A joint purchasing body for public hospitals, schools and stations will tender for an autonomous floor cleaning robot: one machine that sweeps, vacuums, scrubs and dries hard floors. It comes with a dock that charges, fills and drains it, and a mobile water tank for sites with no tap or drain near the dock. Night staff are few and change often. They must be able to empty, rinse and clear the machine without tools, and push it by hand when it stops. Visitors will bump into it and lean on it. Spares must stay obtainable for ten years.

The maker builds cleaning equipment and works sheet metal. It has one bench for welding steel and no deep-drawing press, and it buys in its plastics tools and extrusion dies.

| Need | Target or limit |
|---|---|
| Volume | 2,000 sets a year |
| Works cost of a set | €4,500 |
| Floor cleaned | 600 m² an hour |
| Travel speed | at least 0.7 m/s |
| Cleaning time on a charge | 3.5 h at 260 W average |
| On-board supply | 25.6 V nominal, as in the buyer's other machines |
| Clean water on board | 8 L |
| Peak suction | 20 kPa |
| Ramp; door threshold | 1 in 10; 8 mm |
| Narrowest aisle | 750 mm |
| Height, parked | 750 mm at most |
| Robot's mass, empty | 60 kg at most, for two people to lift |
| Side push at 600 mm height | 80 N without tipping |
| Spray protection | IP33 |
| Mobile tank | 40 L clean and 40 L dirty |

The designer's answer:

**What the floor and the people ask of it**

I take 53 kg for the empty robot and 8 kg of water, so about 600 N on the floor. A ramp of 1 in 10 asks 60 N of push. Someone leaning with 80 N at 600 mm applies 48 N m. Suction of 20 kPa sounds mild, but on a tank lid of 293 x 226 mm it is about 1.3 kN. These four numbers shape most of the machine.

**Stacking it inside a narrow aisle**

The aisle limits the plan and the height limit still leaves room, so I stack. The skirt is 506 mm wide. The drive axle lies near its middle, so the body turns within a circle of about 650 mm. The battery hangs between the wheels, 41 mm above the floor. Above it comes an open slot for the lidar, then the clean tank, then the dirty tank and dust box under a lid.

A dirty tank near the floor would lower the weight, but it would have to come out past wheels and rollers. On top it lifts out by hand, and its water runs down to a motor valve, where the dock's pump draws it off.

A welded tube frame would block the one welding bench. I use a laser-cut 5 mm steel plate, four 20 mm aluminium posts and a 2 mm steel deck. An M4 thread gets seven turns in the plate, so most things screw straight into it. The robot's only steel welds join two levers to the roll bar.

**Keeping the tyres loaded and the robot upright**

Geared motors in line with the axle would take the battery's place, so I buy 24 V hub motors. Each gives 6.5 N m on an 82.5 mm radius, or 158 N for the pair against the ramp's 60 N. Their 8 N m brakes hold 194 N.

On a swinging arm, drive torque would change the tyre's load. Each axle therefore sits in a slider, sawn from aluminium bar, that runs straight up and down on two rods, 20 mm down and 15 mm up. Two springs of 2 mm wire, rated 0.78 N/mm and pressed 64 mm, give 100 N. With the wheel's own weight that makes about 140 N on each tyre. The front caster and the two rear wheels carry the rest.

Such soft springs resist leaning badly: 1.56 N/mm x 15 mm x 0.379 m of track is 9 N m before a slider meets its buffer. So a 12 mm steel bar with 63 mm levers makes both sliders rise together. The outer tyre can then take all 280 N at half the track, which is 53 N m. Moving 140 N across twists the bar with 8.8 N m, or 26 MPa.

Swivel casters at the back would need room to swing behind the squeegee. Two 48 mm omni wheels need none, and they let the tail slide sideways into the dock.

**Two heads that follow the floor**

One roller for dust and water would make mud, so a bristle roller sweeps in front and a microfibre roller scrubs behind. Only about 15 mm is left between the sweeping hood and the battery wall, too little for a debris hopper. The dirt goes up a pipe into a bag.

Each head hangs on two guide rods from a self-locking 150 N actuator with 40 mm of stroke. The actuator's pin runs in a slot, so a lowered head rests on the floor and can rise 12 mm or sink 14 mm. Two light springs add about 18 N to the wet head's weight. I estimate 36 N on the scrub roller, still to be tested. With a friction of 0.6 at 30 mm radius that needs 0.65 N m, and the motor gives 1.4.

The squeegee rises 8 mm on springs of its own. Its rear blade hangs 2 mm lower than the front one, so it leans and wipes. The front blade's notches let the water in.

**Water, air and the dock**

The clean tank is a closed box with little load, so it is rotation moulded in HDPE without a welded seam. The dirty tank has to stand that 1.3 kN. It is injection moulded in ABS, with baffles that still the water and also prop walls and lid.

Guide rails on the dock's floor would trip people. Instead, a bay in the robot's back has a mouth 130 mm wide for a dock head of 96 mm, so it catches an error of 17 mm to either side. The head gives on rubber mounts, and rubber funnels find the fill nozzle and drain spout. The spout's tip stands 25 mm behind the skirt's foot. The dock's steel spine separates mains from water.

**What 2,000 a year and €4,500 allow**

That volume pays for moulds on the visible shells and for simple dies elsewhere. Both hoods are sawn from one extrusion. One guide rod serves eight places, on wheels and heads alike, and one core plug serves all four roller ends. Flat blades and gaskets are die cut. Motors, pumps, blowers and sensors are catalogue types, which also helps with the ten years of spares.

A moulding follows its shrinkage, not my drawing: 0.22% over 438 mm is almost 1 mm. The front skirt and slot floor therefore have screw slots 0.8 mm longer than wide, all pointing at the skirt's middle.

The handle is bent aluminium tube on die-cast knuckles. It locks at four angles and swings back to put the grip about 860 mm above the floor for pushing.

**Wiring, building, clearing a jam**

The stop button opens a contactor that cuts every drive and lets the wheel brakes close, while the computer stays on. The heads' leads and feed hose hang in loops that the lifts draw out.

Assembly starts at the chassis plate: valve, wheels, battery, then both heads, built on the bench. Skirts, clean tank, deck, shells, handle, boxes and lid follow from below to above.

For daily work the lid opens and both boxes lift out. The left door pulls off its magnets. One thumb screw then frees the squeegee, and two free the scrub roller. The sweeping roller also has two, and comes out under the skirt with its head lowered.

**Check against the brief**

- **Work without tools:** met for both boxes, the scrub roller, the squeegee and the side brushes. To be tested for the sweeping roller: its thumb screws are reached from under the skirt, and its 60 mm of bristle has to squeeze out below a foot that stands 58 mm up. Each side brush hangs on a knurled thumb screw under its hub, because a plain screw would need a key. Missed for emptying the clean tank: it stays in the robot and has no drain, and the feed pump would take 53 minutes over 8 L. It needs a drain that opens by hand.
- **Pushing by hand:** missed with a flat battery or the stop button pressed. The wheel brakes are then closed, and each has to be freed at its release screw first. A button, held down while pushing, must free both electrically from a small battery of its own, and close them when let go. Where a hand on the handle can hold it, how its lead passes the pivot and how its battery is charged have still to be worked out.
- **Floor rate:** to be tested. A 436 mm roller at 0.8 m/s covers 1,256 m²/h gross, so 600 needs just under half of that after overlap and turns.
- **Speed:** met by the motors' rating, 0.8 m/s against 0.7.
- **Running time:** missed. 25.6 V x 36 Ah is 922 Wh, 3.5 h at 260 W down to empty. The robot goes home at 10%, after 3.2 h; at 20% it would be 2.8 h. The last 92 Wh still last 21 minutes at 260 W, for the way to the dock. The 260 W itself is to be tested. The robot needs a 45 Ah pack: 1,152 Wh x 0.9 / 260 W = 4.0 h, which leaves an eighth for ageing. Roll bar, scrub hood, axles and chassis leave its case no room to grow, so it needs denser cells; their supply and the extra 2 kg have to be checked.
- **Supply:** met, 25.6 V.
- **Clean water:** met by hand, as 8.9 L go in to the brim against 8. Not shown for the dock, which stops at the upper float, at about 8.1 L: the spare 0.1 L is 1.4 mm of height, less than a rotation moulding can promise. The float has to hang higher. A tank 12 mm lower would stop at 7.3 L and miss the target. This one leaves 6 mm under the blowers, and 4.5 mm over its strap. Their cooling and the automatic fill have to be tested. The dirty tank reports full at 6.2 L, so good recovery brings the robot home early.
- **Suction:** 20 kPa is the blower's rating; at the floor it is to be tested.
- **Ramp:** the force is there. Grip on a damp floor is to be tested, because only about half the weight is on the drive tyres.
- **Threshold:** to be tested. From rest, an omni wheel needs a push of 1.1 times its load to climb 8 mm, so the robot has to take thresholds at a run. For a stop halfway over, larger rear wheels or a way to back off and run up again have to be worked out.
- **Aisle:** met, 530 mm over the side brushes against 750. When it turns on the spot their soft tips sweep wider than the aisle and bend against the walls.
- **Height:** met, 660 mm to the stop button against 750.
- **Mass:** budgeted at 50 kg; my sum of the pieces is nearer 53, or 55 with the larger battery. Within 60, to be weighed.
- **Side push:** to be tested. By calculation it stands 53 N m against 48, with little to spare. That counts the drive tyres alone; with tanks empty and heads lowered, the outer rear wheel adds about 60 N x 0.16 m = 10 N m.
- **IP33:** to be tested.
- **Mobile tank:** met. Each of the two chambers takes its 40 L with 29 mm left below the breather.
- **Cost:** not costed. The shared extrusion, rods and plugs, the flat chassis and the catalogue units serve it, but pieces and hours have to be priced against the €4,500 before the tender.
- **Volume:** not shown. The one welding bench gets 4,000 levers a year; its hours and those of assembly have to be worked out.
- **Spares for ten years:** not shown. The makers of the bought units have yet to commit to it, or substitutes must be named.

One more weak spot is my own choice: the skirt is fixed. With no contact bumper, the robot depends on its sensors to avoid people. A pressure-sensitive edge round the front must open the contactor; its travel has to be worked out from the stopping distance.

**Not yet fit to drive among visitors**

The model that follows has no contact edge, no brake button, no 45 Ah pack and no drain for the clean tank yet. The first two hold up its release; the pack and the drain must follow before the tender.

design.py (build123d, millimetres) builds the pieces and their assembly, and ends with product, the parts list, where each made piece names the folder of its shop programs. Its other words: bodies: what moves as one, the first standing still; joins: how the copies of a body hold; joints: a tree, each at 0 in the pose drawn; stops: copies that meet at the end of a range; loops: pins that close a linkage; couples: gears, screws, belts and cables; rolls: how it runs on the floor; springs: their two ends; cables: drawn only; order: each copy with the way it comes from, and how far; show: about six seconds of the product at work; along: threaded on before the wire is fixed; beside: lies by the product; carries: the load of its use; yearly: how many are made in a year; spec: the ratings, loads, sizes and flows of such a product; drives: what moves each axis; tools: tool points with their payload. Part 1 of 5:

FILE: design.py
"""Commercial floor cleaning robot, with its dock and mobile water tank. The robot faces -y; both cleaning modules are raised."""
import contextlib
import functools
import math

from build123d import *


SIDES = (1, -1)
LEFT, RIGHT, BACK, FRONT, UP, DOWN = (1, 0, 0), (-1, 0, 0), (0, 1, 0), (0, -1, 0), (0, 0, 1), (0, 0, -1)
CUT, KEEP = Mode.SUBTRACT, Mode.INTERSECT
WALL, DRAFT = 3, 1
CLEAR = {3: 3.4, 4: 4.5, 5: 5.5, 6: 6.6, 8: 9}
CLINCH = {3: 4.2, 4: 5.4, 5: 6.4}  # holes for self-clinching nuts and standoffs
PILOT, BOSS = 2.7, 7.5  # for 3.5 mm thread-forming screws

# ---- Skin. A row is a level outline: z, half width, front y, rear y, front corner radius, rear corner radius.
SKIRT_FOOT, SKIRT_KNEE, SKIRT_TOP = (58, 253, -251, 255, 145, 58), (130, 251.5, -249.5, 253.5, 144, 58), (197, 234, -200, 242, 138, 112)
KNEE_BLEND, SKIRT_WALL, SKIRT_SEAM = 22, 3.5, 197
BODY_FOOT, BODY_WAIST, BODY_TOP = (221, 237, -200, 241, 144, 112), (340, 217, -184, 233, 128, 112), (459, 192, -156, 222, 110, 112)
NECK_FOOT, NECK_TOP = (459, 188, -152, 219, 106, 108), (470, 187.8, -151.8, 218.8, 105.8, 107.8)
HEAD_FOOT, HEAD_TOP = (470, 191, -155, 223, 106, 110), (613, 195, -158, 229, 110, 114)
RING_FOOT, RING_SHOULDER, RING_TOP = (621, 197, -160, 231, 112, 114), (639, 196, -159, 230, 111, 113), (640, 180, -143, 214, 95, 97)
SLOT_FLOOR, SLOT_ROOF, BAND_TOP, SEAM_Y, GAP = SKIRT_TOP[0], 235, 486, 47, 0.5
DOOR_Y, DOOR_X, DOOR_TOP, DOOR_GAP = 113, 60, 172, 2
DOOR_SEAT, DOOR_MAGNETS, DOOR_SPIGOT, DOOR_LIP = (196, 198, 150), (-22, 22), (11, 6), (13, 3, 118)
WINDOW, WINDOW_Z, WINDOW_ANGLE, WINDOW_BEZEL = (36, 52), 100, 47, (46, 49, 2)
POD_EYES, POD_HOLE, POD_Z, POD_ANGLE = (-12, 12), 17, 281, 56
FACE_POD_Z, SIDE_POD = 515, (89, 505)
CAMERA_Z, VENT_Y, VENT_Z = 583, 95, (584, 590.5, 597)
GRIP_ANGLE, GRIP_WIDTH, GRIP_DEPTH, GRIP_Z, GRIP_LEAN, GRIP_SCREWS = 20, 72, 14, 410, 0.21, [(u, z) for u in (-25, 25) for z in (422, 446)]
SCREEN, SCREEN_Y, STOP_AT = (152, 80), -83, (122, -84)
GROOVE_Z, GROOVE_X, GROOVE_Y = 464.5, 58, 32
CONTACT_Z, FILL_Z, DRAIN_Z, REAR_EYE_Z, SWITCH_AT = (507, 538), 437, 170, 580, (55, 330)
CHARGE_BAY, CHARGE_BAY_Z = (107, 83, 24), sum(CONTACT_Z) / 2  # takes the dock's head
BAY_MOUTH, BAY_PROUD = 130, 18  # its funnel finds the head from 17 to either side, and swings the robot's tail into line on its omni wheels
PIVOT_Y, PIVOT_Z, HANDLE_X, HANDLE_D, HANDLE_BEND, HANDLE_KINK, HANDLE_DROP, HANDLE_BAR = 160, 577, 217, 25, 95, -28, 42, -188
LOBES, HANDLE_END, HANDLE_PIN, BOSS_D, COLLAR_X = 7, 141, 116, 36, 202
HANDLE_SWING = 3 * 360 / LOBES  # it locks at four angles
HINGE_X, HINGE_Y, HINGE_HOLES, HINGE_Z, BACKER_FOOT = 55, 236, (-11, 11), 596, (73, 488)

# ---- Frame
CHASSIS, CHASSIS_T, BRACKET_T = (186, 229, -196, 238, 133, 103), 5, 5
CHASSIS_Z, CHASSIS_TOP = CHASSIS[0], CHASSIS[0] + CHASSIS_T
DECK, DECK_T = (454, 185.3, -149.3, 216, 103, 105), 2
DECK_Z, DECK_TOP = DECK[0], DECK[0] + DECK_T
CORE = (CHASSIS_TOP, 168, -110, 234, 30, 70)


def mirrored(*points):
    """The points and their images across the robot's middle plane."""
    return [(s * p[0], *p[1:]) for p in points for s in SIDES]


def grid(x, y, dx, dy):
    return [(x + i * dx / 2, y + k * dy / 2) for i in SIDES for k in SIDES]


def circle_of(radius, count, start=0, x=0, y=0):
    return [(x + radius * math.cos(a), y + radius * math.sin(a)) for a in (math.radians(start + 360 * k / count) for k in range(count))]


POSTS, POST_D = mirrored((140, -78), (135, 155)), 20
SKIRT_SCREWS = mirrored((62, -183), (46, -179), (203, -108), (219, -4), (216, 120), (160, 212))
BRIDGE_SCREWS = [(x, -180) for x in (-25, 0, 25)]  # in front of the lidar
SKIRT_MIDDLE_Y, SHRINK_ROOM = (SKIRT_TOP[2] + SKIRT_TOP[3]) / 2, 0.8  # the slots under these screws' heads are so much longer than wide
LINER_SCREWS = mirrored((150, -56), (150, 128))
FASCIA_SCREWS, HEAD_SCREWS = mirrored((95, -138), (175, -20)), mirrored((175, 58), (66, 207))
LID_SCREWS = mirrored((120, -120), (160, 0), (150, 160))
HINGE_SCREWS, BACKED_SCREWS = mirrored(*[(HINGE_X + u, 207) for u in HINGE_HOLES]), LID_SCREWS[2:]
SCREEN_SCREWS = grid(0, SCREEN_Y, 180, 60)

# ---- Running gear
WHEEL_D, WHEEL_X, WHEEL_W, WHEEL_Y = 165, 166, 47, 36
AXLE_Z = WHEEL_D / 2
CASTER_Y, CASTER_D, CASTER_W, CASTER_TRAIL, CASTER_H = -187, 75, 48, 23, 100
SLIDER, SLIDER_X, SLIDER_Z, RAIL_SPAN, BUMP, DROOP = (30, 100, 60), 149, 58, 72, 15, 20
ROLL_BAR_Y, ROLL_BAR_Z, ROLL_BAR_D, ROLL_BAR_HALF, ROLL_LEVER_X = -45, 118, 12, 155, 127
ROLL_PIN_AHEAD, ROLL_PIN_Z, ROLL_PIN_D, ROLL_BEARING, ROLL_SCREWS = 18, 110, 8, (25, 35, 36), (-12, 12)
LEGS, LEG_T, LEG_SPAN, OMNI_Y, OMNI_D, OMNI_W, OMNI_HUB = mirrored((140, 228)), 15, 50, 244, 48, 22, 24
LEG_SCREWS, LEG_THREAD = LEGS + [(x, y - LEG_SPAN) for x, y in LEGS], 16
BATTERY, BATTERY_Y, BATTERY_Z = (210, 144, 143), 38, 41

# ---- Cleaning modules
ROLLER_D, HOOD_W, HOOD_TOP, HOOD_ROOF, HOOD_FOOT, HOOD_PORTS, PLATE_T = 60, 69, 38, 33, -18, mirrored((28, 31.5)), 4
DRY_Y, DRY_HALF, WET_Y, WET_HALF, SQUEEGEE_HALF = -86, 180, 157, 221, 235
LIFT, STROKE, HEAD_FLOAT = 26, 40, 26  # at full stroke a head lies on the floor by its weight, and can rise 12 or sink 14
ROLLER_Z = ROLLER_D / 2 + LIFT
ROD_X, DRY_JACK_X, BELT_CENTRES, PULLEY_D, DRIP_AT = 70, 37, 63, 22.2, (-27.5, 21)
BRUSH_X, BRUSH_Y, BRUSH_D, TUFTS = 170, -208, 190, 28
RISER_D, WET_RISER, WET_PORT, THROAT_D = 32, (-45, 212.5), (-45, 165), 29
DRY_PORT, DRY_BLOWER, WET_BLOWER, DRAIN_PORT = (0, DRY_Y), (-68, -74), (72, 22), (45, 160)
EXHAUST_AT, EXHAUST_D = (85, 205), 28


# ---- Solids that the features are made of
def block(x0, x1, y0, y1, z0, z1):
    return Solid.make_box(abs(x1 - x0), abs(y1 - y0), abs(z1 - z0), Plane((min(x0, x1), min(y0, y1), min(z0, z1))))


def facing(at, way, across=None):
    """A plane through a point that looks along a direction; its x axis lies level."""
    way = Vector(way).normalized()
    return Plane(at, x_dir=across or (Vector(UP).cross(way) if abs(way.Z) < 0.99 else LEFT), z_dir=way)


def peg(at, way, d, length, draft=0):
    """A round pin or hole from a point along a direction, narrowing by the draft."""
    plane = facing(at, way)
    return Solid.make_cone(d / 2, d / 2 - length * math.tan(math.radians(draft)), length, plane) if draft else Solid.make_cylinder(d / 2, length, plane)


def pegs(points, z0, z1, d, draft=0):
    return [peg((x, y, z0), UP if z1 > z0 else DOWN, d, abs(z1 - z0), draft) for x, y in points]


def outline(corners, plane=Plane.XY, closed=True):
    """A wire through corners (u, v) or (u, v, radius)."""
    count, ends, edges = len(corners), [], []
    for k, corner in enumerate(corners):
        here, radius = Vector(*corner[:2]), corner[2] if len(corner) > 2 else 0
        if not radius:
            ends.append((here, None, here))
            continue
        a, b = ((Vector(*corners[(k + i) % count][:2]) - here).normalized() for i in (-1, 1))
        half = math.acos(a.dot(b)) / 2
        ends.append((here + a * radius / math.tan(half), here + (a + b).normalized() * (radius / math.sin(half) - radius), here + b * radius / math.tan(half)))
    for k, (start, middle, end) in enumerate(ends):
        if middle is not None:
            edges.append(Edge.make_three_point_arc(*map(plane.from_local_coords, (start, middle, end))))
        following = ends[(k + 1) % count][0]
        if (closed or k < count - 1) and (following - end).length > 1e-6:
            edges.append(Edge.make_line(*map(plane.from_local_coords, (end, following))))
    return Wire(edges)


def prism(corners, plane, depth):
    return Solid.extrude(Face(outline(corners, plane)), plane.z_dir * depth)


def oblong(w, h, r, u=0, v=0):
    return [(u + i * w / 2, v + k * h / 2, r) for i, k in ((1, -1), (1, 1), (-1, 1), (-1, -1))]


def pad(plane, w, h, r, z0, z1, draft=0):
    """A rounded oblong from z0 to z1 over a plane, narrowing by the draft."""
    less = abs(z1 - z0) * math.tan(math.radians(draft))
    if not draft:
        return prism(oblong(w, h, r), plane.offset(z0), z1 - z0)
    return Solid.make_loft([outline(oblong(w, h, r), plane.offset(z0)), outline(oblong(w - 2 * less, h - 2 * less, r and r - less), plane.offset(z1))], True)


def level(x=0, y=0, z=0):
    return Plane((x, y, z))


def side_view(x, y=0, z=0):
    return Plane((x, y, z), x_dir=BACK, z_dir=LEFT)


def turned(profile):
    """The solid of a half section (radius, z) about z."""
    return Solid.revolve(Face(outline(profile, Plane.XZ)), 360, Axis.Z)


def folded(path, plane, width, t):
    """A strip of sheet, bent to an inside radius of t, on the left of a path in a plane; width runs along the plane's normal."""
    points, near, far = [Vector(*p) for p in path], [], []
    ways = [(b - a).normalized() for a, b in zip(points, points[1:])]
    for k, point in enumerate(points):
        a, b = ways[max(k - 1, 0)], ways[min(k, len(ways) - 1)]
        turn = a.cross(b).Z
        across = point + Vector(UP).cross(a + b) * t / (1 + a.dot(b))
        near.append((point.X, point.Y, 0 if abs(turn) < 1e-9 else 2 * t if turn > 0 else t))
        far.append((across.X, across.Y, 0 if abs(turn) < 1e-9 else t if turn > 0 else 2 * t))
    return prism(near + far[::-1], plane, width)


def between(low, high, z):
    share = (z - low[0]) / (high[0] - low[0])
    return tuple(a + (b - a) * share for a, b in zip(low, high))


def inset(row, by, z=None):
    return (row[0] if z is None else z, row[1] - by, row[2] + by, row[3] - by, row[4] - by, row[5] - by)


def plan(row):
    _, half, front, rear, front_r, rear_r = row
    return [(half, front, front_r), (half, rear, rear_r), (-half, rear, rear_r), (-half, front, front_r)]


def slab(row, z0, z1):
    return prism(plan(row), level(z=z0), z1 - z0)


def cone_of(low, high):
    return Solid.make_loft([outline(plan(row), level(z=row[0])) for row in (low, high)], True)


def hull(*runs):
    """A smooth body through runs of rows: two rows are a straight run, three a blend whose middle row is the corner that it rounds."""
    def sides(row):
        z, a, f, b, p, q = row
        ring = [(a - p, f), (a, f), (a, f + p), (a, b - q), (a, b), (a - q, b), (q - a, b), (-a, b), (-a, b - q), (-a, f + p), (-a, f), (p - a, f), (a - p, f)]
        return [[(*point, z) for point in ring[i:k]] for start in (0, 3, 6, 9) for i, k in ((start, start + 3), (start + 2, start + 4))]

    faces = [Face(outline(plan(row), level(z=row[0]))) for row in (runs[0][0], runs[-1][-1])]
    for run in runs:
        for poles in zip(*map(sides, run)):
            faces.append(Face.make_bezier_surface(list(poles), [[1, math.sqrt(0.5), 1]] * len(run) if len(poles[0]) == 3 else None))
    return Solid(Shell(faces)).fix()


@functools.cache
def skirt_body(by=0, below=0, above=0):
    """The skirt's outer body, or the one that lies a wall further in."""
    foot, knee, top = inset(SKIRT_FOOT, by), inset(SKIRT_KNEE, by), inset(SKIRT_TOP, by)
    top = (*top[:2], top[2] + by / 3, *top[3:])
    low, high = between(foot, knee, knee[0] - KNEE_BLEND), between(knee, top, knee[0] + KNEE_BLEND)
    middle = between(knee, top, DOOR_TOP + 3)
    return hull([between(foot, knee, foot[0] - below), low], [low, knee, high], [high, middle], [middle, between(knee, top, top[0] + above)])


@functools.cache
def taper_body(by=0, past=0):
    foot, waist, top = (inset(row, by) for row in (BODY_FOOT, BODY_WAIST, BODY_TOP))
    return hull([between(foot, waist, foot[0] - past), waist, between(waist, top, top[0] + past)])


def head_body(by=0, z0=HEAD_FOOT[0], z1=HEAD_TOP[0]):
    return cone_of(*(inset(between(HEAD_FOOT, HEAD_TOP, z), by) for z in (z0, z1)))


def on_skin(body, inside, way):
    """The plane that touches a body where a ray from inside leaves it."""
    point, normal = max(body.find_intersection_points(Axis(inside, way)), key=lambda hit: hit[0].dot(Vector(way)))
    return facing(point, normal * math.copysign(1, normal.dot(Vector(way))))


def bearing_off(side, angle):
    """The level direction so many degrees round from the side toward the rear."""
    return Vector(side * math.cos(math.radians(angle)), math.sin(math.radians(angle)), 0)


def front_corner(row, side, z):
    return Vector(side * (row[1] - row[4]), row[2] + row[4], z)


WINDOWS = [facing(front_corner(SKIRT_FOOT, s, WINDOW_Z) + bearing_off(s, -WINDOW_ANGLE) * (SKIRT_FOOT[4] - 1), bearing_off(s, -WINDOW_ANGLE)) for s in SIDES]
BODY_PODS = [on_skin(taper_body(), (0, 0, POD_Z), FRONT), *(on_skin(taper_body(), front_corner(BODY_FOOT, s, POD_Z), bearing_off(s, -POD_ANGLE)) for s in SIDES)]
DROP_SEATS = [on_skin(skirt_body(SKIRT_WALL, 5, 1), (x, y, 68), way) for x, y, way in ((75, 0, FRONT), (-75, 0, FRONT), (0, -30, LEFT), (0, -30, RIGHT), (40, 0, BACK), (-40, 0, BACK))]
FACE_POD = on_skin(head_body(), (0, 0, FACE_POD_Z), FRONT)
SIDE_PODS = [facing(seat.origin, seat.z_dir, seat.y_dir) for seat in (on_skin(head_body(), (0, *SIDE_POD), (s, 0, 0)) for s in SIDES)]
GRIPS = [facing(Vector(s * (BODY_TOP[1] - BODY_TOP[5]), BODY_TOP[3] - BODY_TOP[5], 0) + bearing_off(s, GRIP_ANGLE) * (BODY_TOP[5] - GRIP_DEPTH), bearing_off(s, GRIP_ANGLE)) for s in SIDES]
HEAD_BACK = on_skin(head_body(), (0, 0, HINGE_Z), BACK)
FILL_SEAT = on_skin(taper_body(), (0, 0, FILL_Z), BACK)
SWITCH_SEAT = on_skin(taper_body(), (SWITCH_AT[0], 0, SWITCH_AT[1]), BACK)


def head_back(x, z):
    """The plane of the head's rear wall, at a place on it."""
    return facing(HEAD_BACK.origin + Vector(x, 0, 0) + HEAD_BACK.y_dir * (z - HINGE_Z), HEAD_BACK.z_dir)


def pod_holes(*planes, out=3):
    return [peg(plane.from_local_coords((0, v, out)), -plane.z_dir, POD_HOLE, out + 6) for plane in planes for v in POD_EYES]


# ---- Skirt and lidar slot
LIDAR_Y, LIDAR_BASE, LASER_SEAT = -146, 56, 7.2
LIDAR_SCREWS, LIDAR_WAY = grid(0, LIDAR_Y, 43, 43), (-20, CORE[2] - 2, 203)


def lidar_room():
    return pad(level(0, LIDAR_Y + 10), LIDAR_BASE + 2, LIDAR_BASE + 22, 4, CHASSIS_TOP - WALL, SLOT_ROOF)


def door_room(side, less=0):
    """What a rear door takes out of the skirt."""
    lean, low = 2, SKIRT_FOOT[0] - 20
    from_side = prism([(DOOR_Y - lean + less, low), (300, low), (300, DOOR_TOP - less), (DOOR_Y + less, DOOR_TOP - less, 8 - less)], Plane.YZ, side * 300)
    from_rear = prism([(side * (DOOR_X - lean + less), low), (side * 300, low), (side * 300, DOOR_TOP + 10), (side * (DOOR_X + less), DOOR_TOP + 10)], Plane.XZ, -300)
    return from_side & from_rear


def window_room(side, more=0, y0=-260, y1=-170):
    """The opening of a corner window, which is drawn straight forward."""
    return pad(facing((side * WINDOWS[0].origin.X, 0, WINDOW_Z), BACK), WINDOW[0] + 2 * more, WINDOW[1] + 2 * more, 5 + more, y0, y1)


def lip_seats(side):
    """The inner faces of the two lips behind a door's upright edges, at the floor."""
    inner, lap = SKIRT_WALL + DOOR_LIP[1], 1.5
    return [facing((side * (SKIRT_FOOT[1] - inner), DOOR_Y + lap, 0), (side, 0, 0)), facing((side * (DOOR_X + lap), SKIRT_FOOT[3] - inner, 0), BACK)]


def lip_ribs():
    """Each runs up until the leaning wall takes it in."""
    high = 100
    deep = 20 + 2 * high * math.tan(math.radians(0.5))
    return [pad(Plane(seat.offset(10).origin, x_dir=seat.x_dir, z_dir=UP), DOOR_LIP[0], deep, 0, SKIRT_FOOT[0] + high, SKIRT_FOOT[0], 0.5) for s in SIDES for seat in lip_seats(s)]


def screw_slots(z):
    """The slots of the skirt's screws. Each points at the skirt's middle, so a moulding that shrinks more or less takes all its screws and stays centred."""
    with BuildSketch(Plane.XY.offset(z)) as slots:
        for size, points in ((4, SKIRT_SCREWS), (3, BRIDGE_SCREWS)):
            for x, y in points:
                with Locations((x, y)):
                    SlotOverall(CLEAR[size] + SHRINK_ROOM, CLEAR[size], rotation=math.degrees(math.atan2(y - SKIRT_MIDDLE_Y, x)))
    return slots.sketch


@functools.cache
def skirt_ring():
    """The whole skirt, with a sunk flange that lies on the chassis under the slot's floor."""
    with BuildPart() as skirt:
        add(skirt_body())
        add(skirt_body(SKIRT_WALL, 5, CHASSIS_TOP - SLOT_FLOOR), mode=CUT)
        add(cone_of(inset(SKIRT_TOP, 2.2, SLOT_FLOOR - WALL), inset(SKIRT_TOP, 1.8, SLOT_FLOOR + 1)), mode=CUT)
        add([slab(inset(SKIRT_TOP, 30), CHASSIS_Z, SLOT_FLOOR), lidar_room()], mode=CUT)
        add(pad(level(0, 215), 312, 42, 4, CHASSIS_TOP - 2, SLOT_FLOOR), mode=CUT)  # clears the core and the leg screws
        add(pegs(CATCH_SCREWS, CHASSIS_TOP - 1, SLOT_FLOOR, 6), mode=CUT)
        add([rib & skirt_body(SKIRT_WALL / 2, 5, 1) for rib in lip_ribs()])  # the doors lie on these lips
        behind_doors = skirt_body(SKIRT_WALL + 0.1, 5, 1) & block(-300, 300, -300, 300, 0, DOOR_LIP[2])
        add([door_room(s) - behind_doors for s in SIDES], mode=CUT)
    return skirt.part


def make_front_skirt():
    with BuildPart() as skirt:
        add(skirt_ring())
        add(block(-300, 300, SKIRT_SEAM - GAP / 2, 300, 0, 300), mode=CUT)  # seam round the rear corner
        add([window_room(s) for s in SIDES], mode=CUT)
        extrude(screw_slots(SLOT_FLOOR), amount=CHASSIS_TOP - 1 - SLOT_FLOOR, mode=CUT)
    return skirt.part


def make_rear_skirt():
    with BuildPart() as skirt:
        add(skirt_ring())
        add(block(-300, 300, -300, SKIRT_SEAM + GAP / 2, 0, 300), mode=CUT)
        add(pegs(SKIRT_SCREWS, CHASSIS_TOP - 1, SLOT_FLOOR, CLEAR[4]), mode=CUT)
        add(peg((0, 235, DRAIN_Z), BACK, 22, 25), mode=CUT)  # drain spout
    return skirt.part


def door_seat(side):
    return facing((side * DOOR_SEAT[0], *DOOR_SEAT[1:]), (side, 1, 0))


def door(side):
    """A corner panel of the skirt; behind it lie the ends of scrub roller and squeegee. A spigot in the catch places it, and two magnets draw it onto the skirt's lips."""
    seat, inside = door_seat(side), skirt_body(SKIRT_WALL, 5, 1)
    spots = [seat.from_local_coords((u, 0, 0)) for u in DOOR_MAGNETS]
    with BuildPart() as panel:
        add([peg(spot, seat.z_dir, 14, 60, -DRAFT) & skirt_body(WALL / 2, 5, 1) for spot in spots])
        add([peg(spot, seat.z_dir, 8.5, 60, 0.5) & skirt_body(SKIRT_WALL + 0.2, 5, 1) for spot in spots], mode=CUT)
        add([peg(spot, seat.z_dir, 10.1, 3) for spot in spots], mode=CUT)
        add([peg(seat.offset(-4).origin, seat.z_dir, DOOR_SPIGOT[0], 64, -0.5) & skirt_body(WALL / 2, 5, 1), peg(seat.offset(-4).origin, -seat.z_dir, DOOR_SPIGOT[0], DOOR_SPIGOT[1] - 4, 20)])
        add(peg(seat.offset(-DOOR_SPIGOT[1]).origin, seat.z_dir, DOOR_SPIGOT[0] - 4, 66, 0.5) & skirt_body(SKIRT_WALL + 0.2, 5, 1), mode=CUT)
        add((skirt_body() & door_room(side, DOOR_GAP)) - inside)
    return panel.part


def make_left_door():
    return door(1)


def make_right_door():
    return door(-1)


def pane_middle(side):
    return WINDOWS[side < 0].shift_origin(WINDOWS[side < 0].from_local_coords((4.5 * side, 0, 0)))


def pane_room(side):
    return pad(pane_middle(side), 62, WINDOW[1] + 8, 4, -30, 0)


def corner_window(side):
    """A curved pane that is bonded behind the skirt, with a bezel that stands in the opening and a flat pad for a line laser."""
    (w, h, rim), middle = WINDOW_BEZEL, pane_middle(side)
    with BuildPart() as pane:
        add(pad(middle, w, h, 6, -10, 1, DRAFT) & skirt_body(1.5, 5, 1))
        add(pad(middle, w - 2 * rim, h - 2 * rim, 6 - rim, -10, 1, -DRAFT), mode=CUT)
        add(pane_room(side) & skirt_body(SKIRT_WALL + 0.05, 5, 1))
        add(skirt_body(SKIRT_WALL + 2.2, 5, 1), mode=CUT)
        add(pad(WINDOWS[side < 0].shift_origin(WINDOWS[side < 0].from_local_coords((0, 14, 0))), 22, 14, 2, -LASER_SEAT, -4) & skirt_body(SKIRT_WALL + 1, 5, 1))
    return pane.part


def make_left_window():
    return corner_window(1)


def make_right_window():
    return corner_window(-1)


def make_slot_floor():
    with BuildPart() as floor:
        add(slab(inset(SKIRT_TOP, 2.5), SLOT_FLOOR - WALL, SLOT_FLOOR))
        add([slab(inset(CORE, -1), CHASSIS_TOP, SLOT_ROOF), lidar_room()], mode=CUT)
        extrude(screw_slots(SLOT_FLOOR), amount=-WALL, mode=CUT)
        add(pegs(LEGS, SLOT_FLOOR - WALL, SLOT_FLOOR - 2, 12, 3), mode=CUT)
    return floor.part


TANK, TANK_Y, TANK_Z, STRAP_Y = (372, 200, 134), 36, SLOT_ROOF + WALL, 40
STRAP_SCREWS = mirrored((204, STRAP_Y))
# Two sensors in the slot's roof see the floor 350 ahead of the caster
STAIR_SENSORS, STAIR_SENSOR, STAIR_TILT = mirrored((75, -180)), (20, 16), 55


def make_slot_liner(drilled=True):
    """The roof of the lidar slot, and the core that hides posts, pipes and cables; the clean tank stands on it."""
    rim = inset(between(BODY_FOOT, BODY_WAIST, TANK_Z), WALL + 0.6)
    with BuildPart() as liner:
        add(cone_of(CORE, inset(CORE, -0.8, SLOT_ROOF)))
        add(slab(rim, SLOT_ROOF, TANK_Z))
        add(cone_of(inset(CORE, 2.5, CHASSIS_TOP + WALL), inset(CORE, 1.7, TANK_Z)), mode=CUT)
        add(prism([(130, -104, 5), (130, -98), (161, -98, 15), (161, -63), (133, -63, 5), (133, 135, 5), (161, 135), (161, 229, 65), (-161, 229, 65), (-161, 135), (-133, 135, 5), (-133, -63, 5), (-161, -63),
                   (-161, -98, 15), (-130, -98), (-130, -104, 5)], level(z=CHASSIS_Z), 10), mode=CUT)
        add(pegs(LINER_SCREWS, CHASSIS_Z, SLOT_FLOOR, CLEAR[4]) + pegs(RAILS, CHASSIS_Z, SLOT_FLOOR, 12) + pegs(BRACKET_SCREWS, CHASSIS_Z, SLOT_FLOOR, 7) + pegs(WHEEL_WAYS, CHASSIS_Z, SLOT_FLOOR, 36), mode=CUT)
        add(pegs(STRAP_SCREWS, TANK_Z, TANK_Z + 12, BOSS, DRAFT))
        add(pegs(STRAP_SCREWS, TANK_Z + 12, TANK_Z, PILOT), mode=CUT)
        add([pad(level(*at), STAIR_SENSOR[0] + 1.2, STAIR_SENSOR[1] + 1.2, 0.5, SLOT_ROOF, TANK_Z) for at in STAIR_SENSORS], mode=CUT)
        add([pad(level(s * 178, TANK_Y + k * (TANK[1] / 2 + 1.5)), 14, 2, 0, TANK_Z, TANK_Z + 14, DRAFT) for s in SIDES for k in SIDES])
        if drilled:
            add(peg(LIDAR_WAY, BACK, 9, 6), mode=CUT)  # lidar cable
    return liner.part


# ---- Tapered body
def ears(points, row, z0, z1):
    """The opening of a narrow flange, less an ear round each screw."""
    return slab(inset(row, 11), z0, z1).cut(*pegs(points, z0, z1, 16))


def scoop(more=0):
    """The finger room behind the handle's bar."""
    low, top = 409 - more, BODY_TOP[0] + 6
    return Solid.make_loft([outline([(half, y), (half + 45, y - 15), (-half - 45, y - 15), (-half, y)], level(z=z)) for half, y, z in ((42, -162 + more, low), (52, -155 + more, top))], True)


def body_room(more=0):
    return taper_body(WALL + more, 2) - scoop(WALL + more)


SPEAKER_SLOT, SPEAKER_SLOT_AT, MESH_T = (84, 4), facing((0, -180, 403.5), BACK), 0.4


def make_front_shell(drilled=True):
    with BuildPart() as shell:
        add(taper_body() - scoop())
        add(body_room() & block(-300, 300, -300, 300, 0, DECK_TOP), mode=CUT)
        add(ears(FASCIA_SCREWS, BODY_TOP, DECK_Z, NECK_TOP[0]), mode=CUT)
        add(block(-300, 300, -300, SEAM_Y - GAP, SLOT_ROOF, 500), mode=KEEP)
        add([block(x - 10, x + 10, DECK[2] - 0.5, -130, DECK_Z, 470) for x in (GROOVE_X, -GROOVE_X)], mode=CUT)  # tabs of the deck
        add(block(-DECK[1] - 0.5, DECK[1] + 0.5, GROOVE_Y - 10, SEAM_Y, DECK_Z, 470), mode=CUT)
        add(pegs(FASCIA_SCREWS, DECK_Z, 470, CLEAR[4]), mode=CUT)
        add(pad(SPEAKER_SLOT_AT, *SPEAKER_SLOT, 1.9, 0, 26), mode=CUT)
        if drilled:
            add(pod_holes(*BODY_PODS), mode=CUT)
    return shell.part


def grip_pocket(plane, more=0):
    """A recess that is open at the top and runs out below the grip plate."""
    top = BODY_TOP[0] + 6
    rows = [(GRIP_Z - 42 - more, 45 - more, 0), (GRIP_Z - 4 - more, 1 - more, 0.8), (top, -more, 2)]
    return Solid.make_loft([outline([(i * (GRIP_WIDTH / 2 + more + wider), v) for i, v in ((1, -deep), (1, -60), (-1, -60), (-1, -deep))], Plane(plane.origin + Vector(0, 0, z), x_dir=plane.x_dir, z_dir=UP))
                            for z, deep, wider in rows], True)


def grip_floor(z):
    """How far the drafted floor of a recess stands out of its plane."""
    top = BODY_TOP[0] + 6
    return (top - z) / (top - GRIP_Z + 4)


def grip_screws(plane):
    return [facing(plane.from_local_coords((u, z, 0)), plane.z_dir) for u, z in GRIP_SCREWS]


def make_rear_shell(drilled=True):
    with BuildPart() as shell:
        add(taper_body().cut(*[grip_pocket(plane) for plane in GRIPS]))
        add(taper_body(WALL, 2).cut(*[grip_pocket(plane, WALL) for plane in GRIPS]) & block(-300, 300, -300, 300, 0, DECK_TOP), mode=CUT)
        add(ears(HEAD_SCREWS, BODY_TOP, DECK_Z, NECK_TOP[0]).cut(*[grip_pocket(plane, WALL + 0.2) for plane in GRIPS]), mode=CUT)
        add(prism([(SEAM_Y + GAP, 500), (SEAM_Y + GAP, 229), (75, 229), (78, BODY_FOOT[0] + 1), (300, BODY_FOOT[0] + 1), (300, 500)], Plane.YZ.offset(-300), 600), mode=KEEP)
        add(pegs(HEAD_SCREWS, DECK_Z, 470, CLEAR[4]), mode=CUT)
        if drilled:
            add([peg(seat.origin + seat.z_dir * 2, -seat.z_dir, d, 7) for seat, d in ((FILL_SEAT, FILL_HOLE), (SWITCH_SEAT, 22))], mode=CUT)
            add([peg(seat.origin + seat.z_dir * 2, -seat.z_dir, CLEAR[4], 7) for plane in GRIPS for seat in grip_screws(plane)], mode=CUT)
    return shell.part


def grip_face(less):
    """The shell's leaning corner, as a grip plate sees it."""
    high, radius = BODY_TOP[0] - GRIP_Z + 2, BODY_TOP[5]
    return Solid.extrude(Face(Wire.make_circle(radius - less, facing((0, BODY_TOP[0], GRIP_DEPTH - radius), BACK))), (0, -high, high * GRIP_LEAN))


def make_grip_plate():
    """Covers the top of a recess in the rear shell; the fingers hook under it. z points out of the recess, y up."""
    high, middle = BODY_TOP[0] - 1 - GRIP_Z, (BODY_TOP[0] - 1 + GRIP_Z) / 2
    with BuildPart() as plate:
        add(pad(level(0, middle), GRIP_WIDTH, high, 4, 1, 30, DRAFT) & grip_face(0))
        add((pad(level(0, middle), GRIP_WIDTH - 5, high - 5, 2, 0, 30, DRAFT) & grip_face(2.5)).cut(*pegs(GRIP_SCREWS, 25, 0, 13, DRAFT)), mode=CUT)
        add([peg((u, z, 2), DOWN, 11, 2) & prism([(y, grip_floor(y)) for y in (z - 8, z + 8)] + [(z + 8, 3), (z - 8, 3)], Plane.YZ.offset(u - 8), 16) for u, z in GRIP_SCREWS])
        add(pegs(GRIP_SCREWS, 25, 4, 8.8, DRAFT) + pegs(GRIP_SCREWS, 0, 5, CLEAR[4]), mode=CUT)
    return plate.part


def groove_screws():
    half, front = (NECK_FOOT[1] + NECK_TOP[1]) / 2, (NECK_FOOT[2] + NECK_TOP[2]) / 2
    return [facing((s * GROOVE_X, front, GROOVE_Z), FRONT) for s in SIDES] + [facing((s * half, GROOVE_Y, GROOVE_Z), (s, 0, 0)) for s in SIDES]


def spacers(points, row, z0, z1):
    """Bosses round screws, each tied to the nearest wall by a web."""
    solids = pegs(points, z0, z1, 9.5, DRAFT)
    for x, y in points:
        way = Vector(math.copysign(1, x), 0, 0) if abs(x) > 150 else Vector(0, math.copysign(1, y), 0)
        solids.append(pad(Plane(Vector(x, y, 0) + way * 11, x_dir=way, z_dir=UP), 16, 2.2, 0, z0, z1, DRAFT) & slab(inset(row, 1.2), z0, z1))
    return solids


def make_neck_ring(drilled=True):
    """The black groove between body and head."""
    z0, z1 = NECK_FOOT[0], NECK_TOP[0]
    with BuildPart() as ring:
        add(cone_of(NECK_FOOT, NECK_TOP))
        add(cone_of(inset(NECK_FOOT, 2.6), inset(NECK_TOP, 2.2)), mode=CUT)
        add(spacers(FASCIA_SCREWS + HEAD_SCREWS, NECK_FOOT, z0, z1))
        add(pegs(FASCIA_SCREWS + HEAD_SCREWS, z1, z0, 4.9, DRAFT), mode=CUT)
        if drilled:
            add([peg(seat.origin + seat.z_dir, -seat.z_dir, CLEAR[3], 5) for seat in groove_screws()], mode=CUT)
    return ring.part


# ---- Head
BACKER_SCREWS = mirrored(*[(HINGE_X + u, HINGE_Z) for u in HINGE_HOLES], BACKER_FOOT)


def head_holes():
    """Drilled in the rear wall for the hinges, their backer and the docking camera."""
    return [(head_back(*point), CLEAR[4]) for point in BACKER_SCREWS] + [(head_back(0, REAR_EYE_Z), 14)]


def charge_window(out=3):
    return pad(facing(head_back(0, CHARGE_BAY_Z).origin, BACK), CHARGE_BAY[0] + 1, CHARGE_BAY[1] + 1, 3, -8, out)


def pocket(w, h, deep):
    """A cup whose flange is bonded onto a wall."""
    with BuildPart() as cup:
        add([pad(level(), w + 10, h + 10, 5, 0, 2), pad(level(), w, h, 3, 0, -deep, 2)])
        add(pad(level(), w - 4, h - 4, 1.5, 2, 2 - deep, 2), mode=CUT)
    return cup.part


CONTACT_HOLES = [(0, z - CHARGE_BAY_Z) for z in CONTACT_Z]


def bay_cheeks():
    """The hollows behind the funnel's two cheeks."""
    inner, outer, half = CHARGE_BAY[0] / 2, BAY_MOUTH / 2 + 1, CHARGE_BAY[1] / 2 - 2.5
    rows = ((0, inner, outer, half), (BAY_PROUD - 4, outer - 1.7, outer - 0.4, half - 0.4))
    return [Solid.make_loft([outline(oblong(b - a, 2 * h, 0, s * (a + b) / 2), level(z=z)) for z, a, b, h in rows], True) for s in SIDES]


def make_charge_bay():
    w, h, _ = CHARGE_BAY
    with BuildPart() as bay:
        add(pocket(*CHARGE_BAY))
        add(pad(level(), BAY_MOUTH + 7, h + 10, 5, 0, 2) - pad(level(), w - 1, h - 1, 2.5, 0, 2))
        add(pad(level(), BAY_MOUTH + 6, h + 2, 4, 2, BAY_PROUD, DRAFT))
        add(Solid.make_loft([outline(oblong(w - 4, h - 4, 1.5), level(z=2)), outline(oblong(BAY_MOUTH, h - 3, 1.5), level(z=BAY_PROUD))], True), mode=CUT)
        add(bay_cheeks() + pegs(CONTACT_HOLES, -30, 0, 6.94), mode=CUT)
    return bay.part


def collared_head():
    """The head's outer body, which flares into a collar at each of the handle's pivots."""
    with BuildPart() as body:
        add([head_body(), *[peg((s * COLLAR_X, PIVOT_Y, PIVOT_Z), (-s, 0, 0), BOSS_D + 4.6, 50, -1.5) for s in SIDES]])
        roots = [edge for face in body.faces().filter_by(GeomType.CONE) if abs(face.center().Z - PIVOT_Z) < BOSS_D for edge in face.edges() if edge.geom_type == GeomType.BSPLINE]
        fillet([edge for edge in roots if abs((edge @ 0.5).Z - PIVOT_Z) < BOSS_D], 6)
    return body.part


def make_head_shell(drilled=True):
    """The trim band and the rear half of the head."""
    floor = HEAD_FOOT[0] + WALL
    with BuildPart() as shell:
        add(collared_head())
        add(head_body(WALL, floor, HEAD_TOP[0] + 1), mode=CUT)
        add(ears(FASCIA_SCREWS + HEAD_SCREWS, HEAD_FOOT, DECK_TOP, floor + 1), mode=CUT)
        add(prism([(SEAM_Y - 1, BAND_TOP), (SEAM_Y + 1.5, HEAD_TOP[0] + 1), (-200, HEAD_TOP[0] + 1), (-200, BAND_TOP)], Plane.YZ.offset(-300), 600), mode=CUT)
        add(spacers(FASCIA_SCREWS, HEAD_FOOT, floor, BAND_TOP))
        add(pegs(FASCIA_SCREWS, BAND_TOP, HEAD_FOOT[0], 5, DRAFT) + pegs(HEAD_SCREWS, floor, DECK_TOP, CLEAR[4]), mode=CUT)
        add(charge_window(), mode=CUT)
        for s in SIDES:
            add([pad(facing((s * 194, VENT_Y, z), (s, 0, 0)), 35, 3, 1.4, -8, 5) for z in VENT_Z], mode=CUT)
            add(peg((s * COLLAR_X, PIVOT_Y, PIVOT_Z), (-s, 0, 0), BOSS_D + 1.4, 50, 0.5), mode=CUT)
            add(block(s * HINGE_X - 21, s * HINGE_X + 21, 215, 240, HEAD_TOP[0] - 3, 620), mode=CUT)  # hinge
        if drilled:
            add([peg(seat.origin + seat.z_dir, -seat.z_dir, d, 5) for seat, d in head_holes()] + pod_holes(*SIDE_PODS), mode=CUT)
    return shell.part


def fascia_room():
    return prism([(SEAM_Y - 1.5, BAND_TOP - 1), (SEAM_Y + 1, HEAD_TOP[0] + 1), (-200, HEAD_TOP[0] + 1), (-200, BAND_TOP - 1)], Plane.YZ.offset(-300), 600)


def make_fascia(drilled=True):
    floor = BAND_TOP + WALL
    with BuildPart() as fascia:
        add(head_body(0, BAND_TOP))
        add(head_body(WALL, floor, HEAD_TOP[0] + 1), mode=CUT)
        add(ears(FASCIA_SCREWS, HEAD_FOOT, DECK_TOP, floor + 1), mode=CUT)
        add(fascia_room(), mode=KEEP)
        add(pegs(FASCIA_SCREWS, floor, DECK_TOP, CLEAR[4]), mode=CUT)
        add(pad(on_skin(head_body(), (0, 0, CAMERA_Z), FRONT), 94, 29, 12, 0.5, -3.5, 35), mode=CUT)
        if drilled:
            add(pod_holes(FACE_POD), mode=CUT)
    return fascia.part


# ---- Lid
PANEL_Z = RING_TOP[0] - WALL
TRAY_TOP = HEAD_TOP[0] + 2.5


def make_lid_tray():
    """The grey rim and the lid's underside; the LED strip is stuck round its inner wall."""
    with BuildPart() as tray:
        add(cone_of(HEAD_TOP, RING_FOOT))
        add(cone_of(inset(HEAD_TOP, 2.5, TRAY_TOP), inset(RING_FOOT, 3)), mode=CUT)
        add(cone_of(inset(RING_FOOT, 14, TRAY_TOP), inset(RING_FOOT, 14.15, 629)) - cone_of(inset(RING_FOOT, 15.9, TRAY_TOP), inset(RING_FOOT, 15.7, 629)))
        add(pegs(LID_SCREWS, 600, 620, 3.9) + pegs(HINGE_SCREWS, 600, 620, CLEAR[4]) + pegs([STOP_AT], 600, 620, 36) + pegs([(20, 204)], 600, 620, 16), mode=CUT)
    return tray.part


def make_light_ring():
    """Opal; the lid's panel clamps its inner ledge."""
    seat, under = inset(RING_TOP, 0.2), PANEL_Z - 2
    with BuildPart() as ring:
        add(hull([RING_FOOT, RING_SHOULDER, RING_TOP]))
        add(hull([inset(RING_FOOT, 2.5, RING_FOOT[0] - 1), inset(RING_SHOULDER, 2.5, 635), inset(RING_TOP, -2, under)]), mode=CUT)
        add([slab(seat, PANEL_Z, 645), slab(inset(RING_TOP, 3.5), 630, 645)], mode=CUT)
    return ring.part


def make_lid_panel():
    top = RING_TOP[0]
    hatch = (top, 169, -25, 204, 20, 86)
    with BuildPart() as panel:
        add(slab(inset(RING_TOP, 0.5), PANEL_Z, top))
        add(slab(hatch, top - 0.5, top) - slab(inset(hatch, 1), top - 0.5, top), mode=CUT)  # fine seam
        for at in LID_SCREWS:
            foot = TRAY_TOP + BRACKET_T * (at in BACKED_SCREWS)
            add(pegs([at], PANEL_Z, foot, BOSS, 0.5))
            add(pegs([at], foot, PANEL_Z, PILOT + 0.1, 0.5), mode=CUT)
        add(pegs(SCREEN_SCREWS, PANEL_Z, PANEL_Z - 8, BOSS, 0.5))
        add(pegs(SCREEN_SCREWS, PANEL_Z - 8, PANEL_Z, PILOT), mode=CUT)
        add(pad(level(0, SCREEN_Y), *SCREEN, 1, 630, 645), mode=CUT)
        add(pegs([STOP_AT], 630, 645, 22.3) + pegs([(-55, 208)], PANEL_Z, 645, 2), mode=CUT)  # 22 mm panel hole; microphone hole
    return panel.part


def make_lid_backer():
    """Lies in the lid's tray. A hinge is bolted to it through the tray, and it leads the hinge's moment to two of the lid's screws, 160 apart.."""
    root, rear, (x, y) = HINGE_X - 18, HINGE_SCREWS[0][1] + 7, BACKED_SCREWS[0]
    with BuildPart() as backer:
        with BuildSketch():
            add(Face(outline([(root, rear, 3), (root, rear - 30, 6), (x - 24, rear - 38, 60), (x - 11, y - 10, 8), (x + 11, y - 10, 8), (x + 17, rear, 97)])))
            for d, points in ((4, HINGE_SCREWS), (CLEAR[4], BACKED_SCREWS)):
                with Locations(*points[::2]):
                    Circle(d / 2, mode=CUT)
        extrude(amount=BRACKET_T)
    return backer.part


# ---- Chassis and running gear
ROD_PLACES = mirrored((ROD_X, DRY_Y), (ROD_X, WET_Y))
BUSH_SCREWS = [(x + s * 16, y) for x, y in ROD_PLACES for s in SIDES]
JACKS = [(DRY_JACK_X, DRY_Y), (0, WET_Y)]
JACK_SCREWS = [(x, y + s * 11) for x, y in JACKS for s in SIDES]

CASTER_SCREWS, CASTER_HANGER = grid(0, CASTER_Y, 46, 46), mirrored((74, -160), (74, -137))
TRAY_SCREWS = [(x, BATTERY_Y + s * 85) for x in (-90, -30, 30, 90) for s in SIDES]
RAIL_HOLES, BRACKET_HOLES = [(0, s * RAIL_SPAN / 2) for s in SIDES], mirrored((8, 74))
RAILS = mirrored(*[(SLIDER_X, WHEEL_Y + y) for _, y in RAIL_HOLES])
BRACKET_SCREWS = mirrored(*[(SLIDER_X + x, WHEEL_Y + s * y) for x, y in BRACKET_HOLES for s in SIDES])
CLAMP_HOLES = [(-30, s * 13) for s in SIDES]
CLAMP_SCREWS = [(x + u, y + v) for x, y in (DRY_PORT, WET_RISER) for u, v in CLAMP_HOLES]
CATCH_HOLES = [(u, -14) for u in (-12, 12)]
CATCH_SCREWS = [tuple(door_seat(s).from_local_coords((u, 0, v)))[:2] for s in SIDES for u, v in CATCH_HOLES]
DRIVER_AT, VALVE_INLET = (0, 30), (15, 202)
DRIVER_SCREWS, VALVE_SCREWS = grid(*DRIVER_AT, 142, 60), [(-10, 215), (42, 215)]
EARED_UNITS = {"Contactor": (-108, 90), "Return bar": (108, -25), "Charge guard": (46, 118)}
EAR_SPAN = 60
EARED = [(x, y + s * EAR_SPAN / 2) for x, y in EARED_UNITS.values() for s in SIDES]
WHEEL_WAYS, DRY_WAYS, WET_WAY, FEED_WAY, OVERFLOW_WAY = mirrored((120, 30)), mirrored((110, -84)), (-108, 150), (108, 150), (-110, 200)


def make_chassis():
    with BuildPart() as plate:
        with BuildSketch(Plane.XY.offset(CHASSIS_Z)):
            add(Face(outline(plan(CHASSIS))))
            for d, points in ((3, BRIDGE_SCREWS), (4, SKIRT_SCREWS + LINER_SCREWS + BUSH_SCREWS + CATCH_SCREWS + DRIVER_SCREWS + EARED + CLAMP_SCREWS), (5, CASTER_HANGER + TRAY_SCREWS + BRACKET_SCREWS),
                              (CLEAR[3], LIDAR_SCREWS + JACK_SCREWS), (CLEAR[4], VALVE_SCREWS), (CLEAR[5], RAILS), (CLEAR[6], POSTS + LEG_SCREWS), (13, ROD_PLACES), (11, JACKS),
                              (RISER_D + 1, [DRY_PORT, WET_RISER]), (22, [VALVE_INLET, FEED_WAY, OVERFLOW_WAY, *DRY_WAYS]), (28, [WET_WAY, EXHAUST_AT, *WHEEL_WAYS])):
                with Locations(*points):
                    Circle(d / 2, mode=CUT)
        extrude(amount=CHASSIS_T)
    return plate.part


def spacer_bar(d, length, thread, deep):
    with BuildPart() as bar:
        add(peg((0, 0, 0), UP, d, length))
        for z, way in ((0, UP), (length, DOWN)):
            add([peg((0, 0, z), way, thread, deep), peg((0, 0, z), way, {5: 4.2, 6: 5}[thread], deep + 2.5)], mode=CUT)
    return bar.part


def make_post():
    return spacer_bar(POST_D, DECK_Z - CHASSIS_TOP, 6, 16)


def make_leg(drilled=True):
    """Carries a rear wheel square to the chassis. Its head reaches forward over the squeegee, so two screws far apart take a knock on the wheel."""
    rear, axle = LEGS[0][1], OMNI_D / 2
    nose, front, back = rear - LEG_SPAN - 10, rear - 6, OMNI_Y + 2
    with BuildPart() as leg:
        with BuildSketch(Plane.YZ.offset(-LEG_T / 2)):
            add(Face(outline([(nose, CHASSIS_Z), (nose, CHASSIS_Z - 22, 6), (front, 128, 20), (front, 60, 30), (OMNI_Y - 11, axle - 10, 9), (OMNI_Y + 13, axle - 10, 9), (back, 60, 30), (back, 120, 50), (rear + 8, CHASSIS_Z)])))
            with Locations((OMNI_Y, axle)):
                Circle(4, mode=CUT)
        extrude(amount=LEG_T)
        if drilled:
            add([hole for d, deep in ((6, LEG_THREAD), (5, LEG_THREAD + 2.5)) for hole in pegs([(0, rear), (0, rear - LEG_SPAN)], CHASSIS_Z, CHASSIS_Z - deep, d)], mode=CUT)
    return leg.part


def make_caster_bracket():
    under = CHASSIS_Z - BRACKET_T
    with BuildPart() as bracket:
        add(folded([(s * x, z) for s in (-1, 1) for x, z in [(55, CASTER_H), (55, under), (86, under)][::s]], Plane.XZ, 250, BRACKET_T))
        add(prism([(CASTER_Y - 32, 90), (CASTER_Y - 32, 114), (-171, 172), (-171, 195), (-126, 195), (-126, 172), (CASTER_Y + 32, 114), (CASTER_Y + 32, 90)], Plane.YZ.offset(-90), 180), mode=KEEP)
        add(pegs(CASTER_SCREWS, 90, 110, CLEAR[5]) + pegs(CASTER_HANGER, under, CHASSIS_Z, CLEAR[5]), mode=CUT)
    return bracket.part


BAY_HALF, BAY_SIDE, FLOOR_SCREW, PAD_T = BATTERY[1] / 2 + 0.5, 127, (117, 59), 3


def make_battery_wall():
    """Hangs under the chassis; its two feet carry the battery's floor, which comes off from below."""
    outside = BAY_HALF + 2
    with BuildPart() as wall:
        add(folded([(50, BATTERY_Z), (outside, BATTERY_Z), (outside, CHASSIS_Z - 2), (93, CHASSIS_Z - 2)], Plane.YZ.offset(-BAY_SIDE), 2 * BAY_SIDE, 2))
        add(prism([(s * x, z) for s in SIDES for x, z in [(BAY_SIDE, 30), (BAY_SIDE, 62), (100, 100), (100, 190)][::s]], Plane.XZ, -100), mode=KEEP)
        add(block(-107, 107, 0, 100, 30, BATTERY_Z + 7), mode=CUT)
        add(pegs([(x, y - BATTERY_Y) for x, y in TRAY_SCREWS], 180, 190, CLEAR[5]) + pegs(mirrored(FLOOR_SCREW), BATTERY_Z, BATTERY_Z + 2, CLINCH[4]), mode=CUT)
    return wall.part


def make_battery_floor():
    half, under = BATTERY[0] / 2 + 2.5, BATTERY_Z - 2
    with BuildPart() as floor:
        add(pad(level(), 2 * BAY_SIDE, 2 * BAY_HALF, 5, under, BATTERY_Z))
        add([block(s * (half - 7), s * BAY_SIDE, -43, 43, under, BATTERY_Z) for s in SIDES], mode=CUT)
        add(folded([(-half, under + 25), (-half, under), (half, under), (half, under + 25)], Plane.XZ.offset(-40), 80, 2))
        add(pegs(grid(0, 0, 2 * FLOOR_SCREW[0], 2 * FLOOR_SCREW[1]), under, BATTERY_Z, CLEAR[4]), mode=CUT)
    return floor.part


def make_battery_pad():
    """The chassis squeezes it by a third."""
    with BuildPart() as foam:
        add(pad(level(), 120, 25, 3, 0, PAD_T))
    return foam.part


RAIL_Z, SLIDER_TOP, BUSH_D, BUSH_L, AXLE_D = SLIDER_Z - DROOP, SLIDER_Z + SLIDER[2], 21, 57, 16
BRACKET_LEG = SLIDER[1] / 2 + 6


def make_rail_bracket():
    """Carries the foot of one of a wheel's two rails, and ends the wheel's way down. The front ones carry the roll bar's bearings."""
    w, leg = SLIDER[0], BRACKET_LEG
    with BuildPart() as bracket:
        add(folded([(leg + 31, CHASSIS_Z), (leg, CHASSIS_Z), (leg, RAIL_Z), (RAIL_SPAN / 2 - 12, RAIL_Z)], Plane.YZ.offset(-w / 2), w, BRACKET_T))
        add(pegs(BRACKET_HOLES, CHASSIS_Z, CHASSIS_Z - BRACKET_T, CLEAR[5]) + pegs(RAIL_HOLES[:1], RAIL_Z, RAIL_Z - BRACKET_T, CLEAR[5]), mode=CUT)
        add([peg((0, leg, ROLL_BAR_Z + z), BACK, 4, BRACKET_T) for z in ROLL_SCREWS], mode=CUT)
    return bracket.part


def make_wheel_slider():
    """Holds a hub motor's axle between two linear bushes. It runs straight up and down."""
    w, length, _ = SLIDER
    with BuildPart() as slider:
        add(pad(level(), w, length, 0, SLIDER_Z, SLIDER_TOP))
        add(pegs(RAIL_HOLES, SLIDER_Z, SLIDER_TOP, BUSH_D) + pegs(RAIL_HOLES, SLIDER_TOP, SLIDER_TOP - 1, BUSH_D + 1, 45), mode=CUT)
        add([peg((w / 2, 0, AXLE_Z), RIGHT, AXLE_D, w), peg((w / 2, 0, AXLE_Z), RIGHT, AXLE_D + 1, 1, 45), peg((0, 0, AXLE_Z), DOWN, 6, AXLE_Z - SLIDER_Z)], mode=CUT)
        add([peg((-w / 2, s * ROLL_PIN_AHEAD, ROLL_PIN_Z), LEFT, ROLL_PIN_D, w) for s in SIDES], mode=CUT)  # the front one takes the roll bar's pin
    return slider.part


# The roll bar ties the two sliders together. They rise and fall as one, and a side load goes to the outer tyre: the robot stands on its whole track.
ROLL_ARM, ROLL_DROP, ROLL_SEAT = WHEEL_Y - ROLL_PIN_AHEAD - ROLL_BAR_Y, ROLL_BAR_Z - ROLL_PIN_Z, WHEEL_Y - BRACKET_LEG - BRACKET_T


def roll_turn(lift):
    """How far the roll bar turns when the sliders rise."""
    high = lift - ROLL_DROP
    return math.degrees(math.atan2(high, ROLL_ARM) + math.asin(ROLL_DROP / math.hypot(high, ROLL_ARM)))


def make_roll_bar():
    with BuildPart() as bar:
        with BuildSketch(Plane.XY.offset(-ROLL_BAR_HALF)):
            Circle(ROLL_BAR_D / 2)
        extrude(amount=2 * ROLL_BAR_HALF)
    return bar.part


def make_roll_lever():
    """Fillet welded on the roll bar from its inner side; its greased fork takes a slider's pin."""
    tip, half = ROLL_ARM + 12, ROLL_PIN_D / 2 + 6
    with BuildPart() as lever:
        with BuildSketch():
            add(Face(outline([(-13, -14, 12), (tip, -ROLL_DROP - half, 2), (tip, half - ROLL_DROP, 2), (-13, 15, 12)])))
            Circle(ROLL_BAR_D / 2 + 0.1, mode=CUT)
            with Locations((ROLL_ARM + 8, -ROLL_DROP)):
                SlotCenterToCenter(20, ROLL_PIN_D + 0.3, mode=CUT)
        extrude(amount=BRACKET_T)
    return lever.part


def make_roll_bearing():
    """Its origin lies on the bar's axis, in line with its screws; the face toward -x keeps a lever in place."""
    w, deep, high = ROLL_BEARING
    inner, seat = ROLL_LEVER_X + BRACKET_T + 0.5 - SLIDER_X, ROLL_SEAT - ROLL_BAR_Y
    with BuildPart() as bearing_block:
        add(block(inner, inner + w, seat - deep, seat, -high / 2, high / 2))
        add([peg((inner, 0, 0), LEFT, ROLL_BAR_D + 0.2, w), peg((inner, 0, 0), LEFT, ROLL_BAR_D + 1.2, 1, 45), *[peg((0, seat, z), FRONT, CLEAR[4], deep) for z in ROLL_SCREWS]], mode=CUT)
    return bearing_block.part


# A coil spring: wire, outside diameter, fitted length, free length, active coils.
WHEEL_SPRING = (2, 27, CHASSIS_Z - SLIDER_TOP, 132, 13)  # two of them and the wheel's own weight put 140 N on a tyre, and leave half the robot's weight to the casters


def coil(wire, d, fitted, *_):
    with BuildPart() as spring:
        add(turned(oblong(wire, fitted, 0, (d - wire) / 2, fitted / 2)))
    return spring.part


def make_wheel_spring():
    return coil(*WHEEL_SPRING)


def make_door_catch():
    """The steel face for a door's magnets, with the hole for its spigot; it looks toward -y."""
    with BuildPart() as catch:
        add(folded([(24, CHASSIS_Z), (0, CHASSIS_Z), (0, DOOR_SEAT[2] - 10)], Plane.YZ.offset(-30), 60, 3))
        add(pegs([(u, -v) for u, v in CATCH_HOLES], 180, 190, CLEAR[4]) + [peg((0, 0, DOOR_SEAT[2]), BACK, DOOR_SPIGOT[0] + 0.6, 3)], mode=CUT)
    return catch.part


# ---- Cleaning modules. A hood's z is its roller's axis, x points to the rear and y up.
HOOD = mirrored((HOOD_W / 2, HOOD_FOOT), (HOOD_W / 2 - 3, HOOD_FOOT), (HOOD_W / 2 - 3, 26), (24, 26), (23, 27), (23, HOOD_ROOF - 1), (22, HOOD_ROOF), (HOOD_W / 2, HOOD_TOP - 1.5), (HOOD_W / 2 - 1.5, HOOD_TOP))
HOOD_SECTION = [HOOD[k] for k in (0, 14, 16, 17, 15, 1, 3, 5, 7, 9, 11, 13, 12, 10, 8, 6, 4, 2)]
COUNTERSINK = 11.2  # for ISO 10642 M5
ARM_SCREWS, SOCKET_SCREWS, LUG_SCREWS = [(105, -19), (160, -19), (132, 19)], [(17, 19), (-17, -19)], [(-6, -17), (6, -17)]
BLADE_SCREWS, FLAP_SCREWS, FLAP_HALF, BLADE_V, BLADE_T, CARRIER_W = (-200, -100, 0, 100, 200), (-150, -50, 50, 150), DRY_HALF - 1, -3, 2, 16
HOUSING_SCREWS, MOTOR_SCREWS = circle_of(18, 3, 90), circle_of(17.5, 4, 45, 0, BELT_CENTRES)
BRUSH_MOTOR_SCREWS, GUARD_SCREWS, BELT_SET = grid(0, 18, 18, 18), mirrored((26, 44.5)), 1.2
END_FOOT, SQUEEGEE_X, BLOCK_SCREWS, PUMP_X = -25, 112, (8, 19), 178


def hood_holes(dry):
    """Holes in the top, as (along the roller, to the rear, size)."""
    holes = [(s * ROD_X, 0, CLEAR[5]) for s in SIDES] + [(JACKS[not dry][0] + x, u if dry else -u, 4) for x, u in LUG_SCREWS]
    if dry:
        return holes + [(x, u, 4) for x, u in mirrored(*ARM_SCREWS) + SOCKET_SCREWS] + [(0, 0, THROAT_D)]
    return holes + [(s * SQUEEGEE_X, u, 4) for s in SIDES for u in BLOCK_SCREWS] + [(PUMP_X + s * EAR_SPAN / 2, 0, 4) for s in SIDES]


def hood(half, dry):
    with BuildPart() as profile:
        with BuildSketch(Plane.XY.offset(-half)):
            Polygon(*HOOD_SECTION, align=None)
            with Locations(*HOOD_PORTS):
                Circle(3.3 / 2, mode=CUT)
        extrude(amount=2 * half, dir=UP)
        add(pegs(HOOD_PORTS, -half, 12 - half, 4) + pegs(HOOD_PORTS, half, half - 12, 4), mode=CUT)
        add([peg((u, HOOD_TOP, x), FRONT, d, 6) for x, u, d in hood_holes(dry)], mode=CUT)
        add([peg((0, HOOD_ROOF, s * ROD_X), BACK, COUNTERSINK, 3, 45) for s in SIDES], mode=CUT)
        if dry:
            add([peg((s * HOOD_W / 2, BLADE_V, x), (-s, 0, 0), 3, 4) for x in FLAP_SCREWS for s in SIDES], mode=CUT)
    return profile.part


def make_dry_hood():
    return hood(DRY_HALF, True)


def make_wet_hood():
    return hood(WET_HALF, False)


def end_plate(corners, holes, slots=()):
    with BuildPart() as plate:
        with BuildSketch():
            add(Face(outline(corners)))
            for d, points in (*holes, (CLEAR[4], HOOD_PORTS), (6.1, [DRIP_AT])):
                with Locations(*points):
                    Circle(d / 2, mode=CUT)
            for d, points in slots:
                with Locations(*points):
                    SlotCenterToCenter(BELT_SET, d, rotation=90, mode=CUT)
        extrude(amount=PLATE_T)
    return plate.part


def make_drive_plate():
    """The motor slides in its slots to tension the belt."""
    half = HOOD_W / 2
    corners = [(half, END_FOOT, 6), (half, HOOD_TOP + 2, 10), (25, BELT_CENTRES + 24, 18), (-25, BELT_CENTRES + 24, 18), (-half, HOOD_TOP + 2, 10), (-half, END_FOOT, 6)]
    return end_plate(corners, [(27.1, [(0, 0)]), (3, HOUSING_SCREWS), (4, GUARD_SCREWS)], [(25.1, [(0, BELT_CENTRES)]), (CLEAR[4], MOTOR_SCREWS)])


def make_belt_guard():
    """A channel over belt and pulleys, on two feet."""
    low, high, foot = -16, BELT_CENTRES + 14, GUARD_SCREWS[0][1]
    with BuildPart() as guard:
        add(folded([(-32, -1), (-18, -1), (-18, -19.5), (18, -19.5), (18, -1), (32, -1)], Plane.XZ.offset(-high), high - low, 1))
        add(prism([(low, -25), (high, -25), (high, -5.5), (foot + 7, -5.5), (foot + 7, 1), (foot - 7, 1), (foot - 7, -5.5), (low, -5.5)], Plane.YZ.offset(-40), 80), mode=KEEP)
        add(pegs(GUARD_SCREWS, -1, 0, CLEAR[4]), mode=CUT)
    return guard.part
